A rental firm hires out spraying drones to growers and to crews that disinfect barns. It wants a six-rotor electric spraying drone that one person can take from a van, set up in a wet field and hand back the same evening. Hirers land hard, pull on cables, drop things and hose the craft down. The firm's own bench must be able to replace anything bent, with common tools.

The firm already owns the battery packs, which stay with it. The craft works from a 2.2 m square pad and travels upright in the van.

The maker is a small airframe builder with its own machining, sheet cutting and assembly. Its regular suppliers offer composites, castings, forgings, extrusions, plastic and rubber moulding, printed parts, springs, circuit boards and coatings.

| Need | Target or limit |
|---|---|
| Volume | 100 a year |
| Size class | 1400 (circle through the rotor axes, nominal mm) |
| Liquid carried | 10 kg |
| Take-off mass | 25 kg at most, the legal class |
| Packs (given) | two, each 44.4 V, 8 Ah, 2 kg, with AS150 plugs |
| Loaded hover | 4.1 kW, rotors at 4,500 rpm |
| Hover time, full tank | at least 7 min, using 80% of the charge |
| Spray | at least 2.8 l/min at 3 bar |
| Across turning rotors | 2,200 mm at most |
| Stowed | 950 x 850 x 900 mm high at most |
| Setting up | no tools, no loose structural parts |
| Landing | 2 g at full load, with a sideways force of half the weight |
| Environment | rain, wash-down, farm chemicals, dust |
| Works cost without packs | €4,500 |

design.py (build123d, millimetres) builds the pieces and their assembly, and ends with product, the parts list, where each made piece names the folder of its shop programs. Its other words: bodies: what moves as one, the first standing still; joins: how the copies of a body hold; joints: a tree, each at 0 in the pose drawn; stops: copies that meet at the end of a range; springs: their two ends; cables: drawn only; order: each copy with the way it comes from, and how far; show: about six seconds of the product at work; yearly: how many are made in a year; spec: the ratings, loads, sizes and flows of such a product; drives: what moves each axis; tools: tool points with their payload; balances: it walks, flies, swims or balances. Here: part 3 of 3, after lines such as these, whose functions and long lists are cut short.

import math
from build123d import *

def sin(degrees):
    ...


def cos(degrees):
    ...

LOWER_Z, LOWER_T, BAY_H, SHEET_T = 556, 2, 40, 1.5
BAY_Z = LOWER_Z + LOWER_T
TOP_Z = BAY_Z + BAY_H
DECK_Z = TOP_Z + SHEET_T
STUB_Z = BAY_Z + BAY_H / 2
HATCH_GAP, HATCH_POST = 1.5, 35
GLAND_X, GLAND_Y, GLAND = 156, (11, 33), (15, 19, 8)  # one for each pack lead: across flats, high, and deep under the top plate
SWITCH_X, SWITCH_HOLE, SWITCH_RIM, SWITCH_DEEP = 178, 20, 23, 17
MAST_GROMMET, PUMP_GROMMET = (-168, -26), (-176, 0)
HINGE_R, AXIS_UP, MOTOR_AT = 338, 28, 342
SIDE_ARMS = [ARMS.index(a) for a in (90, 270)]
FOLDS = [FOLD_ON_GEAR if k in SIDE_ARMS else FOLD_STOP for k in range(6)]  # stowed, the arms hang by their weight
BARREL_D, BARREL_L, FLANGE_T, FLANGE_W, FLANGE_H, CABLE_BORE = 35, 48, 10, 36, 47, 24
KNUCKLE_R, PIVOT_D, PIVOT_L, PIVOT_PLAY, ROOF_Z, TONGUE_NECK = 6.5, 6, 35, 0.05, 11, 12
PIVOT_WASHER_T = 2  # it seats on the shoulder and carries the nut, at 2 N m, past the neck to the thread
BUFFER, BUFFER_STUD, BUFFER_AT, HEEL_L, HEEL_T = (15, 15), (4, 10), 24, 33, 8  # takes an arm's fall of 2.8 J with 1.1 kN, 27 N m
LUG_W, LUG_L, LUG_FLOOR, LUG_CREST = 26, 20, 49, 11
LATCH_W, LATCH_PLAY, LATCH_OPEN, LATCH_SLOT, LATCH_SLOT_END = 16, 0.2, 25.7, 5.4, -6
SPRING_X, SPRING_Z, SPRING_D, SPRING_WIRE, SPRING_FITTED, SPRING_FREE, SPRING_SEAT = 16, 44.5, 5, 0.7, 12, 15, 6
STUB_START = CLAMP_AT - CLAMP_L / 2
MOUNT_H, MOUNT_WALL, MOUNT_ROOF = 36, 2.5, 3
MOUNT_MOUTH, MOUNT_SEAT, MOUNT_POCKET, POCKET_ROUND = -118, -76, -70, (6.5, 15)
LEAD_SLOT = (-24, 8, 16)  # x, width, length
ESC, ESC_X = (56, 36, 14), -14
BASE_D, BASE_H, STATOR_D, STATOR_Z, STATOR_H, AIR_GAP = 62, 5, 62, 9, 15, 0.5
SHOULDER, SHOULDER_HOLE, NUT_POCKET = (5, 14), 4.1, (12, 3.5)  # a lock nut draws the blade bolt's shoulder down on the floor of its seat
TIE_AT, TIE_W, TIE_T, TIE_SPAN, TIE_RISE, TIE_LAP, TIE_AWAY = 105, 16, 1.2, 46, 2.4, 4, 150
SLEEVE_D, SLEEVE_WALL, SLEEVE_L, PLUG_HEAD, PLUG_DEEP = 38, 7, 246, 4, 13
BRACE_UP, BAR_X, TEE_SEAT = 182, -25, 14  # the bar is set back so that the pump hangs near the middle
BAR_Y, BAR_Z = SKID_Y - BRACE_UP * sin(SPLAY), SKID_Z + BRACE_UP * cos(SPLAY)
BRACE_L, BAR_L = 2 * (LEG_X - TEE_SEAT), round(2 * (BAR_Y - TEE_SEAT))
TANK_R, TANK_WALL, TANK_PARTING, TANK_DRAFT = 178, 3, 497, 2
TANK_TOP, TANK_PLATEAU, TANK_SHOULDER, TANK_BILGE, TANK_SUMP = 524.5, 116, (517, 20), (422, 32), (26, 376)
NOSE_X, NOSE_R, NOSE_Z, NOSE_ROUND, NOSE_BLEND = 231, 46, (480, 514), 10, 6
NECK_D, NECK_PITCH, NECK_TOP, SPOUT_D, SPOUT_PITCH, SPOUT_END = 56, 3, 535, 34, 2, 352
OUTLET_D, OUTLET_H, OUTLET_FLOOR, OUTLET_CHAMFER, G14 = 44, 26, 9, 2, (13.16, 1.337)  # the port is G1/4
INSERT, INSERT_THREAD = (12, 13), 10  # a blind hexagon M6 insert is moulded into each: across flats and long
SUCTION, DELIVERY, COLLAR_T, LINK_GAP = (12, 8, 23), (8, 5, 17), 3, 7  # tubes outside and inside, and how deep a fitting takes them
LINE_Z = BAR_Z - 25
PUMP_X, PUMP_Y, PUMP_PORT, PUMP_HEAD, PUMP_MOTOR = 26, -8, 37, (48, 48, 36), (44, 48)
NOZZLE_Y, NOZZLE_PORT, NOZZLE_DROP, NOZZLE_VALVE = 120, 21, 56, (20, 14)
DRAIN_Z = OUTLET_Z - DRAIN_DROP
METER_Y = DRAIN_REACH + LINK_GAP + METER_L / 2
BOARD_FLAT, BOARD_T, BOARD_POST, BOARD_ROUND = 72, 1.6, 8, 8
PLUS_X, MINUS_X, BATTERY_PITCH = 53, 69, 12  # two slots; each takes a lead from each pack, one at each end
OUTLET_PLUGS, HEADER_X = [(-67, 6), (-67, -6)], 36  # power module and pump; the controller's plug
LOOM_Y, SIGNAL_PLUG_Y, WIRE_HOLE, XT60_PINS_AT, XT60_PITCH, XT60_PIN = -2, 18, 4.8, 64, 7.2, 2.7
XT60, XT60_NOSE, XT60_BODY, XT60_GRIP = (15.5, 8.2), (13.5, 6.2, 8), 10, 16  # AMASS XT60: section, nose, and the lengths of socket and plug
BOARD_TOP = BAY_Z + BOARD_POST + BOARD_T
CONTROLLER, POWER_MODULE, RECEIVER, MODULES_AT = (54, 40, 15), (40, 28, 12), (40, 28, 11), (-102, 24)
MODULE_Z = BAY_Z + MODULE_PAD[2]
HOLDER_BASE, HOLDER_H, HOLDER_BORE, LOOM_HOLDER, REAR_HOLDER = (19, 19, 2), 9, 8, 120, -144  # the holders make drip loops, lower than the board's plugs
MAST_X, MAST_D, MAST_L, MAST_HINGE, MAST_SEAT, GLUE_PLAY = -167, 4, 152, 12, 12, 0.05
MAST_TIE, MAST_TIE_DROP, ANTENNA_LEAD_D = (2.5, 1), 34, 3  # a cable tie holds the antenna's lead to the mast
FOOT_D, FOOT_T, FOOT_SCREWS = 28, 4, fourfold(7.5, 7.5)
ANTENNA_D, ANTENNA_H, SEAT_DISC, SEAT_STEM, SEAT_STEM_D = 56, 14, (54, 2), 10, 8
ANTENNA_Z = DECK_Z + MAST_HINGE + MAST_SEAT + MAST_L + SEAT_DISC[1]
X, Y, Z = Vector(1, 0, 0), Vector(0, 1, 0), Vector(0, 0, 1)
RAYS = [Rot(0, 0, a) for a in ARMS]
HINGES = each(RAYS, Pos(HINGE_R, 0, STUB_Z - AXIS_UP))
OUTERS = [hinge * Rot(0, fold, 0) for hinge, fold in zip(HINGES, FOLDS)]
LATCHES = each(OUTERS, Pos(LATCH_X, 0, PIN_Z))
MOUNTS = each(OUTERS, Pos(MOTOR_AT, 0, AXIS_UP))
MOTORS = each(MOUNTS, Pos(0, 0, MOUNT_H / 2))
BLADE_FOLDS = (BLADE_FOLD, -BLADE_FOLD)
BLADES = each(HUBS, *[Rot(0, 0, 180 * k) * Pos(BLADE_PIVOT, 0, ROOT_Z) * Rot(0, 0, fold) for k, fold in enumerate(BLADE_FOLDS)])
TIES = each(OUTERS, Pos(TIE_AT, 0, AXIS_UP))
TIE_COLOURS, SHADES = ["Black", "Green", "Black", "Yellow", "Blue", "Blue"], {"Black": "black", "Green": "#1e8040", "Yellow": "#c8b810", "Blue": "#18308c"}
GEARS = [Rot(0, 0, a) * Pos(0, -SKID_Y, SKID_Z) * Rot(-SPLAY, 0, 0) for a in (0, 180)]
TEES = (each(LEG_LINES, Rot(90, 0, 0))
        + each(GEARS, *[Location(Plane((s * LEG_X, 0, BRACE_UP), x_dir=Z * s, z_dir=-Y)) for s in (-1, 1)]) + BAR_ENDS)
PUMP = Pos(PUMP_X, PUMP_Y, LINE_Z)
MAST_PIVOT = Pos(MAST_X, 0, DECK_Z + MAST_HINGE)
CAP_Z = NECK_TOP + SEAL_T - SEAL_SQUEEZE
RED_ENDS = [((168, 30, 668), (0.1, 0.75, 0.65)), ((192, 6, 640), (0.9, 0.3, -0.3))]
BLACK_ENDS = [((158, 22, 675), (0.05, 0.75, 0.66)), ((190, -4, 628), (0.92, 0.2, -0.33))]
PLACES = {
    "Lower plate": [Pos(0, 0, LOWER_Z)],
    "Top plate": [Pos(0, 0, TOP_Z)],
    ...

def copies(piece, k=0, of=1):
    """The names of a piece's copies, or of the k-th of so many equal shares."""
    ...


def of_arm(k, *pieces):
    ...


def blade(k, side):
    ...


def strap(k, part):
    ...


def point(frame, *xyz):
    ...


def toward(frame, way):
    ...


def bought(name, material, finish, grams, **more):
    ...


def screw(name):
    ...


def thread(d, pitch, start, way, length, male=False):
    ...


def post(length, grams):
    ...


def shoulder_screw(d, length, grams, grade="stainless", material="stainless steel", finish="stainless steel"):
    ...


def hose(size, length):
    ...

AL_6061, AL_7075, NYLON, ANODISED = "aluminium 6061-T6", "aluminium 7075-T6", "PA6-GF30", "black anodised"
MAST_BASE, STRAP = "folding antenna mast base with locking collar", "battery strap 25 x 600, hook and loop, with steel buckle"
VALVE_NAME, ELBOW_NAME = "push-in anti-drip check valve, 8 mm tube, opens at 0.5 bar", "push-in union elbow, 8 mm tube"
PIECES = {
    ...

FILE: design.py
    "Speed controller": bought("brushless speed controller 12S 60 A with current telemetry, potted", "aluminium", "dark grey anodised", 56),
    "Flight controller": bought("flight controller for sprayers, gyroscopes, accelerometers and barometer, 5 V 3 W", "ABS", "dark grey plastic", 60),
    "Module pad": bought("double-sided foam mounting pad 40 x 28 x 4", "foam", "black foam", 0.5),
    "Mast tie": bought("nylon cable tie 2.5 wide, drawn up and cut off", "PA6", "black plastic", 0.2),
    "Cable holder": bought("self-adhesive standoff mount 19 x 19 with cable tie 3.6", "PA6", "black plastic", 1.8),
    "Power module": bought("power module 12S to 5 V 3 A, with voltage sensing", "ABS", "black plastic", 35),
    "Receiver": bought("radio receiver 2.4 GHz, 5 V 0.5 W, with aerial lead", "ABS", "black plastic", 15),
    "Satellite antenna": bought("GNSS antenna with compass, 5 V 0.5 W", "ASA", "white plastic", 38),
    "Mast foot": bought(MAST_BASE, "aluminium", "aluminium", 10, threads=[thread(3, 0.5, (x, y, 0), Z, FOOT_T) for x, y in FOOT_SCREWS]),
    "Mast collar": bought(MAST_BASE, "aluminium", "aluminium", 4),
    "Lead gland": bought("snap-in cable gland for a 12 mm hole and a 6 mm lead", "PA6", "black plastic", 5),
    "Start switch": bought("round rocker switch, latching, sealed to IP65, snap-in, for a 20 mm hole", "PA6", "#d8303c plastic", 9),
    "Motor socket": bought("XT60PW-F board socket, 60 A", "PA6", "#e0c020 plastic", 4),
    "Motor plug": bought("XT60 plug, 60 A", "PA6", "#e0c020 plastic", 4),
    "Red lead plug": bought("AS150 anti-spark plug, 150 A, red", "PA6", "#d8303c plastic", 12),
    "Black lead plug": bought("AS150 plug, 150 A, black", "PA6", "black plastic", 12),
    # A strap comes whole, with its buckle; buckle, band and loop are listed as its parts
    "Battery strap": bought(STRAP, "fabric", "black fabric", 14),
    "Strap buckle": bought(STRAP, "stainless steel", "stainless steel", 4),
    "Hook tape": bought("self-adhesive hook tape 28 x 184", "fabric", "black fabric", 3),
    "Name plate": bought("self-adhesive registration plate 20 x 110", "PET", "white plastic", 1.5),
    **{f"{colour} {part}": bought(f"hook-and-loop strap 16 x 300, {colour.lower()}", "fabric", f"{shade} fabric", 1.5) for colour, shade in SHADES.items() for part in ("strap band", "blade strap")},
    "Top grommet": bought("nylon snap bushing for a 12 mm hole, bore 8, 1.5 mm panel", "PA6", "black plastic", 0.6),
    "Lower grommet": bought("rubber grommet for a 12 mm hole, 12 x 8, 2 mm panel", "rubber", "black rubber", 0.9, flexible=True),
    "Stub bush": bought("flanged cable bush for a 28 mm bore, EPDM", "rubber EPDM", "black rubber", 2.5),
    **{name: bought("flanged cable bush for a 24 mm bore, EPDM", "rubber EPDM", "black rubber", 2) for name in ("Fork bush", "Arm bush")},
    "Skid plug": bought("rubber end plug for tube 25 x 2, EPDM", "rubber EPDM", "black rubber", 4.3),
    "Tank insert": bought("blind hexagon insert M6 for rotational moulding, 12 across flats x 13, grooved", "brass", "brass", 11, threads=[thread(6, 1, (0, 0, 0), -Z, INSERT_THREAD)]),
    "Pivot bush": bought("flanged plain bush 6 x 8 x 6, flange 12, plastic", "filled PA6 with solid lubricant", "dark grey plastic", 0.3),
    "Fold buffer, thread lock": bought("rubber buffer 15 x 15, one stud M4 x 10, 70 Shore A", "rubber CR on stainless steel", "black rubber", 6, threads=[thread(BUFFER_STUD[0], 0.7, (0, 0, 0), -Z, BUFFER_STUD[1], True)]),
    "Arm pad": bought("self-adhesive rubber foot 20 x 10", "rubber", "black rubber", 3.5),
    **{f"{joint} rivet": bought("blind rivet 4 x 8, dome, aluminium, grip 3 to 5", "aluminium AlMg3.5", ANODISED, 0.7, set=True) for joint in ("Root", "Fork", "Arm")},
    "Vent valve": bought("duckbill vent valve for a 6 mm hole, silicone, opens at 10 mbar", "silicone", "white rubber", 0.3),
    "Strainer washer": bought("strainer washer 34 mm, EPDM with 50 mesh thimble", "rubber EPDM", "black rubber", 4),
    "Drain elbow": bought("push-in elbow G1/4 with O-ring, 12 mm tube, swivelling, 10 bar", "PBT", "black plastic", 26, threads=[thread(*G14, (0, 0, 0), Z, 7, True)]),
    "Flow meter": bought("Hall flow meter 0.3 to 6 l/min, 5 V, 12 mm push-in", "POM", "white plastic", 35),
    "Pump": bought("brushless diaphragm pump 5 l/min, 44.4 V 60 W, with driver", "PA6-GF30", "black plastic", 340),
    "Check valve": bought(VALVE_NAME, "PBT", "black plastic", 9),
    "Valve collar": bought(VALVE_NAME, "POM", "blue plastic", 0.4),
    "Elbow": bought(ELBOW_NAME, "PBT", "black plastic", 9),
    "Elbow collar": bought(ELBOW_NAME, "POM", "blue plastic", 0.4),
    **{f"{kind} nozzle": bought(f"flat-fan nozzle 110-04, 1.6 l/min at 3 bar, with diaphragm anti-drip valve, on a clip for 25 mm tube, {ports} 8 mm", "POM", "black plastic", 28)
       for kind, ports in (("Feed", "two push-in ports"), ("End", "one push-in port"))},
    "Meter tube": hose(SUCTION, LINK_GAP + 2 * SUCTION[2]),
    "Suction hose": hose(SUCTION, 360),
    "Link tube": hose(DELIVERY, LINK_GAP + 2 * DELIVERY[2]),
    "Spray tube": hose(DELIVERY, 2 * (NOZZLE_Y - NOZZLE_PORT + DELIVERY[2])),

    "Rim post": post(BAY_H, 2.3), "Hatch post": post(HATCH_POST, 2), "Board post": post(BOARD_POST, 0.5),
    "Deck bolt": screw("ISO4762 M3x50"), "Deck nut": screw("ISO10511 M3"), "Post screw, thread lock": screw("ISO7380 M3x8"), "Board screw, thread lock": screw("ISO7380 M3x5"),
    "Mast screw, thread lock": screw("ISO7380 M3x6"), "Cover screw, thread lock": screw("ISO7380 M3x6"),
    "Fork screw, thread lock": screw("ISO4762 M4x16"), "Tongue screw, thread lock": screw("ISO4762 M4x16"), "Mount screw, thread lock": screw("ISO4762 M4x16"), "Leg screw, thread lock": screw("ISO4762 M4x16"),
    "Pump clamp screw, thread lock": screw("ISO4762 M4x16"), "Pump screw, thread lock": screw("ISO4762 M4x10"), "Leg socket screw, thread lock": screw("ISO7380 M4x8"),
    "Tank screw, thread lock": screw("ISO7380 M6x10"),
    "Hinge bolt": shoulder_screw(PIVOT_D, PIVOT_L, 11.5), "Hinge nut": screw("ISO7040 M5"),
    "Hinge washer": bought(f"thick washer M5, 5.3 x 10 x {PIVOT_WASHER_T}, stainless", "stainless steel", "black stainless steel", 0.9),
    "Catch pin": {"bought": f"ISO2338 4x{FLANGE_W}", "finish": "stainless steel"}, "Latch pin": {"bought": f"ISO2338 4x{LUG_W}", "finish": "stainless steel"},
    "Motor screw, thread lock": screw("ISO4762 M4x8"), "Hub screw, thread lock": screw("ISO4762 M3x25"),
    # A blade bolt bears its blade's whole pull in bending; its shoulder is greased, and its nut is tightened to 1.5 N m
    "Blade bolt, thread lock": shoulder_screw(*SHOULDER, 4.7, "12.9, zinc flake coated", "alloy steel 12.9", "zinc steel"),
    "Blade nut": screw("ISO10511 M4"), "Blade washer": {"bought": "NYLON M5"}, "Blade wave washer": screw("DIN137 M5"),
    "Tee bolt": screw("ISO4762 M4x45"), "Tee bolt nut": screw("ISO10511 M4"), "Tee screw": screw("ISO4762 M3x16"), "Tee nut": screw("ISO10511 M3"),
}

BODIES, JOINTS, STOPS, SPRINGS, DRIVES = {"frame": []}, [], [], [], []
JOINS = [
    # These stick on by their own adhesive backs or by double-sided foam tape, and peel off again
    *[[name, "Battery plate-1", "glue"] for name in copies("Hook tape")], ["Name plate-1", "Top plate-1", "glue"], *[[name, "Lower plate-1", "glue"] for name in copies("Cable holder")],
    ["Flight controller-1", "Power board-1", "glue"], ["Splash cover-1", "Battery plate-1", "glue"], ["Satellite antenna-1", "Antenna seat-1", "glue"],
    *[[pad, other, "glue"] for pad, module in zip(copies("Module pad"), ("Power module-1", "Receiver-1")) for other in (module, "Lower plate-1")],
    *[[pad, f"Mount cover-{k + 1}", "glue"] for pad, k in zip(copies("Arm pad"), SIDE_ARMS)],
    *[[name, "Battery plate-1", "tie"] for name in copies("Battery strap")],  # threaded through two slots, with no knot
    *[[name, "Top plate-1", "snap"] for name in copies("Lead gland") + copies("Start switch")],
    ["Top grommet-1", "Top plate-1", "snap"], ["Lower grommet-1", "Lower plate-1", "snap"], ["Vent valve-1", "Filler cap-1", "snap"],
    ["Mast-1", "Mast collar-1", "glue"], ["Antenna seat-1", "Mast-1", "glue"], ["Filler neck-1", "Tank-1", "weld"], ["Spout-1", "Tank-1", "weld"],
    *[["Tank-1", name, "overmould"] for name in copies("Tank insert")], ["Mast tie-1", "Mast-1", "tie"],
    *[[name, "Cross bar-1", "clamp"] for piece in ("Pump clamp", "Feed nozzle", "End nozzle") for name in copies(piece)],
    # A push-in fitting holds its tube with a collet, seals it with an O-ring and lets go when its collar is pushed
    *[[pipe, end, "press"] for pipe, *ends in (
        ("Meter tube-1", "Drain elbow-1", "Flow meter-1"), ("Suction hose-1", "Flow meter-1", "Pump-1"), ("Link tube-1", "Pump-1", "Check valve-1"), ("Link tube-2", "Check valve-1", "Elbow-1"),
        ("Link tube-3", "Elbow-1", "Feed nozzle-1"), ("Spray tube-1", "Feed nozzle-1", "End nozzle-1")) for end in ends],
]
for k in range(4):
    skid = f"Skid-{k // 2 + 1}"
    JOINS += [[f"Leg socket-{k + 1}", f"Leg-{k + 1}", "clamp"], [f"Skid sleeve-{k + 1}", skid, "press"], [f"Skid plug-{k + 1}", skid, "press"]]
# Every tube is pinned in its tees by a bolt; the tees squeeze skids and braces too, which the list leaves out
JOINS += [[half, pipe, "clamp"] for k, pipe in enumerate(copies("Leg") * 2 + copies("Cross bar") * 2) for half in copies("Tee half", k, len(TEES))]
MEETS_GEAR = dict(zip(SIDE_ARMS, zip(copies("Arm pad"), ("Tee half-20", "Tee half-18"))))

for k in range(6):
    n = k + 1
    arm, fold, latch, rotor, tie = f"arm {n}", f"fold {n}", f"latch {n}", f"rotor {n}", f"strap {n}"
    BODIES[arm] = of_arm(k, "Hinge tongue", "Tongue screw, thread lock", "Latch pin", "Latch spring", "Arm tube", "Arm bush", "Motor mount", "Mount screw, thread lock", "Mount cover", "Cover screw, thread lock", "Speed controller",
                         "Motor base", "Motor stator", "Motor bearing", "Motor screw, thread lock", "Pivot bush", "Fold buffer, thread lock", "Arm rivet") + [strap(k, "strap band"), *MEETS_GEAR.get(k, ())[:1]]
    BODIES[latch] = of_arm(k, "Latch")
    BODIES[rotor] = of_arm(k, "Motor bell", "Propeller hub", "Hub cap", "Hub screw, thread lock", "Blade bolt, thread lock", "Blade nut", "Blade washer", "Blade wave washer")
    BODIES[tie] = [strap(k, "blade strap")]
    JOINS += [*[[half, f"Arm stub-{n}", "clamp"] for half in of_arm(k, "Root clamp")], [f"Hinge fork-{n}", f"Arm stub-{n}", "clamp"], [f"Hinge tongue-{n}", f"Arm tube-{n}", "clamp"],
              [f"Motor mount-{n}", f"Arm tube-{n}", "clamp"], [f"Catch pin-{n}", f"Hinge fork-{n}", "press"], [f"Latch pin-{n}", f"Hinge tongue-{n}", "press"],
              [f"Speed controller-{n}", f"Mount cover-{n}", "glue"], [strap(k, "strap band"), f"Arm tube-{n}", "tie"],  # thermal tape; hook and loop wrapped on itself
              [f"Stub bush-{n}", f"Arm stub-{n}", "press"], [f"Fork bush-{n}", f"Hinge fork-{n}", "press"], [f"Arm bush-{2 * n - 1}", f"Hinge tongue-{n}", "press"],
              [f"Arm bush-{2 * n}", f"Motor mount-{n}", "press"], [f"Motor socket-{n}", "Power board-1", "solder"], [f"Motor plug-{n}", f"Motor socket-{n}", "press"],
              *[[name, f"Hinge tongue-{n}", "press"] for name in of_arm(k, "Pivot bush")], *[[name, f"Arm stub-{n}", "stake"] for name in of_arm(k, "Root rivet", "Fork rivet")],
              *[[name, f"Arm tube-{n}", "stake"] for name in of_arm(k, "Arm rivet")]]
    raised = {tie: TIE_AWAY, latch: LATCH_OPEN, fold: FOLDS[k]}
    JOINTS += [
        # The hook holds the arm only when it is raised. Its ramp lets it in by itself; a thumb is needed only to fold the arm again
        {"name": fold, "type": "hinge", "on": "frame", "moves": arm, "at": point(HINGES[k], 0, 0, 0), "axis": toward(HINGES[k], -Y), "range": [0, FOLDS[k]],
         "after": {latch: LATCH_OPEN}, "holds_by": [f"Latch-{n}", f"Catch pin-{n}"]},
        {"name": latch, "type": "hinge", "on": arm, "moves": latch, "at": point(LATCHES[k], 0, 0, 0), "axis": toward(LATCHES[k], Y), "range": [0, LATCH_OPEN]},
        # The strap is peeled open and put away before flight, not slid off
        {"name": tie, "type": "slide", "on": arm, "moves": tie, "at": point(TIES[k], 0, 0, 0), "axis": toward(TIES[k], (Z / 2 - X).normalized()), "range": [0, TIE_AWAY], "loose": True},
        {"name": rotor, "type": "hinge", "on": arm, "moves": rotor, "at": point(MOTORS[k], 0, 0, 0), "axis": toward(MOTORS[k], Z * (-1) ** k),
         "after": {**raised, **{f"blade {n}{'ab'[s]}": -BLADE_FOLDS[s] for s in (0, 1)}}},
    ]
    STOPS += [{"joint": fold, "at": FOLDS[k], "between": [f"Hinge tongue-{n}", f"Hinge fork-{n}"]},
              *[{"joint": latch, "at": end, "between": [f"Latch-{n}", f"Hinge tongue-{n}"]} for end in (0, LATCH_OPEN)]]
    STOPS.append({"joint": fold, "at": 0, "between": list(MEETS_GEAR.get(k, (f"Fold buffer, thread lock-{n}", f"Hinge fork-{n}")))})
    for s in (0, 1):
        name, ends = f"blade {n}{'ab'[s]}", sorted((0, -2 * BLADE_FOLDS[s]))
        bush = f"Blade bush-{2 * k + s + 1}"
        BODIES[name] = [blade(k, s), bush]
        JOINS.append([blade(k, s), bush, "overmould"])
        JOINTS.append({"name": name, "type": "hinge", "on": rotor, "moves": name, "at": point(BLADES[2 * k + s], 0, 0, 0), "axis": toward(MOTORS[k], Z), "range": ends,
                       "after": raised, "holds_by": [f"Blade washer-{4 * k + s + 3}", bush]})
        STOPS += [{"joint": name, "at": end, "between": [blade(k, s), f"Propeller hub-{n}"]} for end in ends]
    SPRINGS.append({"copy": f"Latch spring-{n}", "from": [arm, point(OUTERS[k], SPRING_X, 0, SPRING_Z)], "to": [latch, point(OUTERS[k], SPRING_X, 0, SPRING_Z + SPRING_FITTED)]})
    DRIVES.append({"joint": rotor, "by": [f"Motor stator-{n}", f"Motor bell-{n}"], "rated": 1.4, "peak": 2.4, "speed": 36000, "brake": False})

BODIES["mast"] = ["Mast collar-1", "Mast-1", "Mast tie-1", "Antenna seat-1", "Satellite antenna-1"]
BODIES["cap"] = ["Filler cap-1", "Cap seal-1", "Vent valve-1"]
JOINTS += [{"name": "mast", "type": "hinge", "on": "frame", "moves": "mast", "at": point(MAST_PIVOT, 0, 0, 0), "axis": [0, -1, 0], "range": [0, 90], "holds_by": ["Mast collar-1", "Mast foot-1"]},
           {"name": "cap", "type": "screw", "on": "frame", "moves": "cap", "at": [NOSE_X, 0, CAP_Z], "axis": [0, 0, 1], "pitch": NECK_PITCH, "range": [0, 2160], "comes_out": True}]
STOPS += [{"joint": "mast", "at": end, "between": ["Mast collar-1", "Mast foot-1"]} for end in (0, 90)]


def cable(d, finish, *runs):
    """Each run is a body, a frame, and that frame's (point, way) pairs."""
    return {"d": d, "finish": finish, "through": [[body, point(frame, *at), toward(frame, Vector(way).normalized())] for body, frame, *steps in runs for at, way in steps]}


def plain(d, finish, *steps):
    return cable(d, finish, ("frame", Pos(), *steps))


def lay(start, end, z, turns, phase):
    """Points and ways along an open helix that runs in x."""
    rise = (end - start) / (360 * turns)
    return [((start + rise * a, LAY_R * cos(phase + a), z + LAY_R * sin(phase + a)), (math.degrees(rise), -LAY_R * sin(phase + a), LAY_R * cos(phase + a))) for a in range(0, 360 * turns + 1, 90)]

# Rails
#   44.4 V, 92 A in hover, 180 A for seconds: two 12S 8 Ah packs in parallel (not fitted). Each has its own AS150s and 8 AWG pair to the
#     power board, and carries half: 46 A in hover, 90 A at most. If one is lost, the other is held to 150 A while the craft lands. The controller sums the speed controllers' reported currents and holds them to 180 A, which lifts
#     1.55 times the loaded weight. The anti-spark plugs are the isolators; both reds are plus and both blacks minus, so no pairing of them shorts a pack.
#     No fuse lies in the common feed. The board feeds six speed controllers (each 60 A fuse, XT60, 12 AWG, 45 A), the pump (3 A fuse) and the power module (2 A fuse).
#   5 V, 3 A: power module to flight controller, and from there to receiver, antenna and flow meter.
# Each motor: three phase leads from its speed controller, whose signal comes from the flight controller through the board and the arm's signal lead.
#   That lead has three cores: throttle, ground and telemetry. The board joins the six telemetry cores to one serial input of the flight controller, which polls them in turn.
# The pump's driver takes its signal in its own cable. A radio command or disarming stops motors and pump; at low pack voltage, or when a pack is lost, the controller lands the craft.
# The switch on the deck keeps the controller from starting a motor; in flight it is ignored.
# A sleeved pair or a lead of several cores is drawn as one round cable, and the small signal plugs are left off
LOOM_D, SIGNAL_D, PHASE_D, BATTERY_D, AERIAL_D = 8, 2.5, 3, 6, 1.8
HELD_Z, POWER_MODULE_TOP, RECEIVER_TOP = BAY_Z + HOLDER_H, MODULE_Z + POWER_MODULE[2], MODULE_Z + RECEIVER[2]
# Loom and signal lead wind round each other, once in the stub and twice in the arm. Raising the arm frees 41 mm of them,
# which the three turns take up by swelling toward the tubes' walls, so that nothing bulges between the stop faces
LAY_R, STUB_LAY, ARM_LAY = 3, (190, 290), (50, 230)
CABLES = []
for k in range(6):
    for d, y, phase, start, finish in ((LOOM_D, LOOM_Y, 180, [(BOARD_FLAT + XT60_GRIP, LOOM_Y, BOARD_TOP + XT60[1] / 2), (LOOM_HOLDER, LOOM_Y, HELD_Z)], "black fabric"),
                                       (SIGNAL_D, 6, 0, [(BOARD_FLAT - 1, SIGNAL_PLUG_Y, BOARD_TOP + 2.5), (BOARD_FLAT + XT60_GRIP, 12, BOARD_TOP + 10), (LOOM_HOLDER, 6, HELD_Z)], "black rubber")):
        CABLES.append(cable(d, finish, ("frame", RAYS[k], *[(at, X) for at in start], ((STUB_START - 4, y, STUB_Z - 4), X), *lay(*STUB_LAY, STUB_Z, 1, phase), ((HINGE_R - 4, y, STUB_Z - 3), X)),
                            (f"arm {k + 1}", OUTERS[k], ((4, y, AXIS_UP - 3), X), *lay(*ARM_LAY, AXIS_UP, 2, phase), ((MOTOR_AT + MOUNT_POCKET, y, AXIS_UP - 3), X),
                             ((MOTOR_AT + ESC_X - ESC[0] / 2, y, AXIS_UP - 9), X))))
    for y in (-4, 0, 4):
        CABLES.append(cable(PHASE_D, "black rubber", (f"arm {k + 1}", MOUNTS[k], ((ESC_X + ESC[0] / 2 - 3, y, ESC[2] - MOUNT_H / 2), Z), ((-7, y, MOUNT_H / 2 - 13), -X),
                                                      ((LEAD_SLOT[0], y, MOUNT_H / 2 - MOUNT_ROOF), Z), ((LEAD_SLOT[0], y, MOUNT_H / 2 + STATOR_Z), Z))))
# Each pack lead runs unbroken from its AS150 through its gland to the board; it is drawn as two runs, which end at the gland
for y, crest, x, finish, bend, plug in ((GLAND_Y[1], 14, PLUS_X, "#d8303c rubber", ((170, 11, 642), (0.8, -0.4, 0.4)), RED_ENDS[1]),
                                        (GLAND_Y[0], 7, MINUS_X, "black rubber", ((171, 0, 633), (0.85, -0.45, 0.1)), BLACK_ENDS[1]),
                                        (-GLAND_Y[0], 0, PLUS_X, "#d8303c rubber", ((164, 10, 650), (0.1, 0.65, 0.75)), RED_ENDS[0]),
                                        (-GLAND_Y[1], -9, MINUS_X, "black rubber", ((156, 0, 654), (0, 0.68, 0.73)), BLACK_ENDS[0])):
    end = math.copysign(BATTERY_PITCH / 2, y)
    CABLES.append(plain(BATTERY_D, finish, ((GLAND_X, y, DECK_Z + GLAND[1]), Z), bend, plug))
    CABLES.append(plain(BATTERY_D, finish, ((GLAND_X, y, TOP_Z - GLAND[2]), -Z), ((LOOM_HOLDER, (2 * y + crest) / 3, BOARD_TOP + 6), (-1, (crest - y) / 80, 0)),
                        ((x + 21, crest, BOARD_TOP + 12), (-1, (end - crest) / 50, 0)), ((x, end, BOARD_TOP), (-0.5, (end - crest) / 30, -1))))
CABLES += [
    # From the start switch, under the pack leads, to the flight controller
    plain(2.5, "black rubber", ((SWITCH_X, 0, TOP_Z - SWITCH_DEEP), -Z), ((150, 14, BAY_Z + 5), (-1, 0.3, 0)), ((100, 27, BAY_Z + 9), (-1, 0, 0.2)), ((72, 20, BOARD_TOP + 8), (-1, -0.2, 0)),
          ((CONTROLLER[0] / 2, 13, BOARD_TOP + 10), -X)),
    plain(3, "#d8303c rubber", ((*OUTLET_PLUGS[0], BOARD_TOP + 3), -X), ((MODULES_AT[0] + POWER_MODULE[0] / 2 - 4, MODULES_AT[1] - 12, POWER_MODULE_TOP + 4), (-1, 0.3, 0.2)),
          ((MODULES_AT[0] - 4, MODULES_AT[1] - 6, POWER_MODULE_TOP), (-1, 0.3, -0.8))),
    plain(3, "black rubber", ((MODULES_AT[0], MODULES_AT[1], POWER_MODULE_TOP), (1, 0, 1)), ((-70, 20, BOARD_TOP + 18), X), ((-CONTROLLER[0] / 2, 14, BOARD_TOP + 10), X)),
    plain(3, "black rubber", ((MODULES_AT[0], -MODULES_AT[1] - 4, RECEIVER_TOP), (1, 0, 1)), ((-70, -22, BOARD_TOP + 18), X), ((-CONTROLLER[0] / 2, -14, BOARD_TOP + 10), X)),
    plain(3, "grey rubber", ((HEADER_X - 27, 0, BOARD_TOP + CONTROLLER[2]), (1, 0, 1)), ((HEADER_X - 12, 0, BOARD_TOP + CONTROLLER[2] + 4), X), ((HEADER_X, 0, BOARD_TOP + 5), -Z)),
    cable(ANTENNA_LEAD_D, "black rubber", ("mast", Pos(MAST_X, 0, ANTENNA_Z), ((ANTENNA_D / 2, 0, 5), X), ((41, 0, -5), -Z), ((26, 0, -15), -X), (((MAST_D + ANTENNA_LEAD_D) / 2, 0, -MAST_TIE_DROP), -Z)),
          ("frame", Pos(MAST_X, 0, DECK_Z), ((19, -4, 75), -Z), ((6, -20, 32), (-0.4, -0.5, -1))),
          ("frame", Pos(0, MAST_GROMMET[1] + 1.5), ((MAST_GROMMET[0], 0, TOP_Z + 4), -Z), ((MAST_GROMMET[0], 0, TOP_Z - 3), -Z), ((REAR_HOLDER, 0, HELD_Z), X)),
          ("frame", Pos(), ((-120, -20, RECEIVER_TOP + 4), (1, 0.3, 0.2)), ((-70, -6, BOARD_TOP + 18), X), ((-CONTROLLER[0] / 2, -6, BOARD_TOP + 10), X))),
    # The receiver's aerial stands outside the deck, beside the mast
    cable(AERIAL_D, "black rubber", ("frame", Pos(0, MAST_GROMMET[1] - 1.8), ((MODULES_AT[0] - RECEIVER[0] / 2, 0, HELD_Z + 2), -X), ((REAR_HOLDER, 0, HELD_Z), -X),
                                     ((MAST_GROMMET[0], 0, TOP_Z - 3), Z), ((MAST_GROMMET[0], 0, TOP_Z + 4), Z), ((MAST_GROMMET[0], 10, DECK_Z + 60), (0, 0.2, 1)))),
    plain(4, "black rubber", ((PUMP_X, PUMP_Y + PUMP_MOTOR[0] / 2, LINE_Z + 24), Y), ((12, 42, LINE_Z + 70), Z), ((-70, 10, 345), (-1, -0.2, 0.8)), ((-186, -2, 440), Z), ((-184, -2, 520), Z),
          ((PUMP_GROMMET[0], -1.3, LOWER_Z - 4), Z), ((PUMP_GROMMET[0], -1.3, BAY_Z + 2), Z), ((PUMP_GROMMET[0] + 13, -1.3, BAY_Z + 15), X), ((REAR_HOLDER, -1.3, HELD_Z), X), ((*OUTLET_PLUGS[1], BOARD_TOP + 3), X)),
    plain(2.5, "black rubber", ((-9.5, METER_Y, DRAIN_Z), -X), ((-70, 22, 354), (-1, -0.3, 0.6)), ((-186, 3, 440), Z), ((-184, 3, 520), Z),
          ((PUMP_GROMMET[0], 2.1, LOWER_Z - 4), Z), ((PUMP_GROMMET[0], 2.1, BAY_Z + 2), Z), ((PUMP_GROMMET[0] + 13, 2.1, BAY_Z + 15), X), ((REAR_HOLDER, 2.1, HELD_Z), X), ((-70, 4, BOARD_TOP + 19), X), ((-CONTROLLER[0] / 2, 4, BOARD_TOP + 10), X)),
]


def put(names, way, travel, frame=Pos()):
    return {"put": [names] if isinstance(names, str) else names, "from": toward(frame, way), "travel": travel}


def along_axis(piece, k=0, of=1, travel=55, back=False):
    """Steps that bring copies in along their own z axis, those of one direction together."""
    steps = {}
    for name in copies(piece, k, of):
        way = toward(PLACES[piece][int(name.rpartition("-")[2]) - 1], -Z if back else Z)
        steps.setdefault(tuple(round(v, 3) for v in way), {"put": [], "from": way, "travel": travel})["put"].append(name)
    return list(steps.values())


def group(name, first, steps, way, travel, frame=Pos()):
    return [{"group": name, "steps": [{"put": [first] if isinstance(first, str) else first}, *steps]}, put("@" + name, way, travel, frame)]


def tee_steps(k):
    return [*along_axis("Tee half", k, len(TEES), 30), *[step for piece in ("Tee bolt", "Tee screw", "Tee bolt nut", "Tee nut") for step in along_axis(piece, k, len(TEES), 50)]]


# Looms are drawn through stub and arm before the hinge bolt goes in, and the hatch is shut only after they are plugged in; the steps leave cables out
ORDER = [
    {"put": ["Lower plate-1"]}, put("Lower grommet-1", -Z, 15), put(copies("Leg socket"), -Z, 30), *along_axis("Leg socket screw, thread lock"),
    put(copies("Rim post") + copies("Hatch post") + copies("Board post"), Z, 20), *along_axis("Post screw, thread lock", 0, 2), *along_axis("Board screw, thread lock", 0, 2),
    put(copies("Cable holder") + copies("Module pad"), Z, 20), put(copies("Root clamp")[::2], Z, 30),
]
for k in range(6):
    ORDER += group(f"stub {k + 1}", f"Hinge fork-{k + 1}", [*along_axis("Catch pin", k, 6), *along_axis("Fork bush", k, 6), put(f"Arm stub-{k + 1}", -X, 45, HINGES[k]),
                                                            *along_axis("Fork rivet", k, 6, 15), *along_axis("Fork screw, thread lock", k, 6), put(f"Root clamp-{2 * k + 2}", Z, 30),
                                                            *along_axis("Root rivet", k, 6, 15), *along_axis("Stub bush", k, 6, 15)], Z, 40)
ORDER += [
    put(copies("Side panel"), Z, 50),
    *group("top", "Top plate-1", [put("Top grommet-1", Z, 10), put(copies("Lead gland") + copies("Start switch"), Z, 30), put(["Mast foot-1", "Mast collar-1"], Z, 20),
                                  *along_axis("Mast screw, thread lock"), put("Name plate-1", Z, 10)], Z, 40),
    *along_axis("Deck bolt"), *along_axis("Deck nut"), *along_axis("Post screw, thread lock", 2, 4), *along_axis("Leg", back=True), *along_axis("Leg screw, thread lock", travel=20),
    *group("tank", "Tank-1", [put(copies("Tank insert"), Z, 20), put("Filler neck-1", Z, 10), put("Spout-1", -Z, 10), put("Strainer washer-1", -Z, 30), put("Outlet cap-1", -Z, 30), put("Drain elbow-1", -Z, 15),
                              *group("cap", "Filler cap-1", [put("Cap seal-1", -Z, 25), put("Vent valve-1", Z, 15)], Z, 30)], -Z, 100),
    *along_axis("Tank screw, thread lock"), put("Meter tube-1", Y, 30), put("Flow meter-1", Y, 30),
    *group("board", "Power board-1", [put(copies("Motor socket"), Z, 10)], Z, 50), *along_axis("Board screw, thread lock", 1, 2), *along_axis("Motor plug", travel=12),
    put(["Flight controller-1", "Receiver-1", "Power module-1"], Z, 50),
    *group("hatch", "Battery plate-1", [put(copies("Hook tape"), Z, 10), {"put": copies("Battery strap"), "in_place": "threaded"}, put(copies("Strap buckle"), -Y, 20),
                                        put("Splash cover-1", -Z, 10)], Z, 40),
    *along_axis("Post screw, thread lock", 3, 4),
]
for k, brace in enumerate(("Right brace-1", "Left brace-1")):
    ORDER += [put(brace, -Y, 40, GEARS[k]), *tee_steps(4 + 2 * k), *tee_steps(5 + 2 * k),
              *group(f"skid {k + 1}", f"Skid-{k + 1}", [*along_axis("Skid sleeve", k, 2, SLEEVE_L + 10), *along_axis("Skid plug", k, 2)], -Y, 40, GEARS[k]), *tee_steps(2 * k), *tee_steps(2 * k + 1)]
ORDER += [
    *group("spray bar", "Cross bar-1", [put(copies("Pump clamp"), Y, BAR_L), *along_axis("Pump clamp screw, thread lock"), put("Feed nozzle-1", -Y, 200), put("Spray tube-1", Y, 20), put("End nozzle-1", Y, 200),
                                        put("Link tube-3", X, 20)], -Z, 60),
    *tee_steps(8), *tee_steps(9),
    *group("pump", "Pump-1", [put("Link tube-1", -Y, 20), put(["Check valve-1", *copies("Valve collar")], -Y, 20), put("Link tube-2", -Y, 20), put(["Elbow-1", *copies("Elbow collar")], -Y, 20)], X, 40),
    *along_axis("Pump screw, thread lock"), put("Suction hose-1", Y, 30),
]
for k in range(6):
    n, at = k + 1, OUTERS[k]
    ORDER += group(f"arm {n}", f"Motor mount-{n}", [
        put(of_arm(k, "Motor base", "Motor stator", "Motor bearing", "Motor bell"), Z, 20, at), *along_axis("Motor screw, thread lock", k, 6),
        *group(f"cover {n}", f"Mount cover-{n}", [put(f"Speed controller-{n}", Z, 10, at), *[put(pad, -Z, 10, at) for pad in MEETS_GEAR.get(k, ())[:1]]], -Z, 30, at),
        *along_axis("Cover screw, thread lock", k, 6), *along_axis("Arm bush", 2 * k + 1, 12), put(f"Arm tube-{n}", -X, 50, at),
        *group(f"tongue {n}", f"Hinge tongue-{n}", [*along_axis("Arm bush", 2 * k, 12), *along_axis("Pivot bush", k, 6, 10), *along_axis("Fold buffer, thread lock", k, 6, 15)], -X, 45, at),
        *along_axis("Arm rivet", k, 6, 15), *along_axis("Mount screw, thread lock", k, 6), *along_axis("Tongue screw, thread lock", k, 6),
        put(f"Latch spring-{n}", Z, 25, at), put(f"Latch-{n}", Z, 25, at), *along_axis("Latch pin", k, 6)], X - Z, 40, HINGES[k])
    ORDER += [*along_axis("Hinge bolt", k, 6), *along_axis("Hinge washer", k, 6, 15), *along_axis("Hinge nut", k, 6, 20)]
    # A propeller is stacked on its two bolts, cap down, from blades that weigh the same within 0.1 g, and is balanced on its pilot bore before it is fitted
    ORDER += group(f"propeller {n}", f"Hub cap-{n}", [
        *along_axis("Blade bolt, thread lock", k, 6, 25), *along_axis("Blade wave washer", k, 6, 25, True), *along_axis("Blade washer", 2 * k + 1, 12, 25, True),
        *[step for s in (k % 2, 1 - k % 2) for step in group(f"blade {n}{'ab'[s]}", f"Blade bush-{2 * k + s + 1}", [put(blade(k, s), Z, 10, at)], -Z, 30, at)],
        *along_axis("Blade washer", 2 * k, 12, 25, True),
        put(f"Propeller hub-{n}", -Z, 25, at), *along_axis("Blade nut", k, 6, 15)], Z, 20, at)
    ORDER += [*along_axis("Hub screw, thread lock", k, 6), {"put": [strap(k, "strap band"), strap(k, "blade strap")], "in_place": "wound"}]
ORDER += [put("Mast-1", Z, 20), put("Antenna seat-1", Z, 20), put("Satellite antenna-1", Z, 10), {"put": ["Mast tie-1"], "in_place": "tied"},
          *along_axis("Red lead plug", travel=20), *along_axis("Black lead plug", travel=20)]

ALL = range(1, 7)
product = {
    "name": "Hexacopter agricultural spraying drone",
    "yearly": 100,
    "pieces": PIECES,
    "bodies": BODIES,
    "joins": JOINS,
    "joints": JOINTS,
    "stops": STOPS,
    "springs": SPRINGS,
    "drives": DRIVES,
    "tools": [{"on": "Tank-1", "at": [0, 0, TANK_TOP - TANK_WALL], "payload_kg": 10}],  # a full tank; the liquid's weight lies lower, in the bowl
    "balances": True,
    "cables": CABLES,
    "order": ORDER,
    "show": [
        {"move": {**{f"strap {n}": TIE_AWAY for n in ALL}, **{f"latch {n}": LATCH_OPEN for n in ALL}}, "seconds": 0.5},
        {"move": {f"fold {n}": FOLDS[n - 1] for n in ALL}, "seconds": 1.6},
        {"move": {**{f"latch {n}": 0 for n in ALL}, **{f"blade {n}{'ab'[s]}": -BLADE_FOLDS[s] for n in ALL for s in (0, 1)}}, "seconds": 1.2},
        {"move": {f"rotor {n}": 1440 for n in ALL}, "seconds": 3, "steady": True},
    ],
    "spec": {"grams": 13200, "volts": 44.4, "watts": 4100, "use": "vehicle, outdoor, wet", "rpm": 4500,
             "flows": [{"of": "water", "bar": 0.05, "in": [NOSE_X, 0, NECK_TOP - 5], "out": point(PUMP, 0, 8, 0), "bore": 4},
                       *[{"of": "water", "bar": 3, "in": point(PUMP, 0, -8, 0), "out": [BAR_X, s * NOZZLE_Y, BAR_Z - NOZZLE_DROP + 1], "bore": 1} for s in (-1, 1)]]},
}
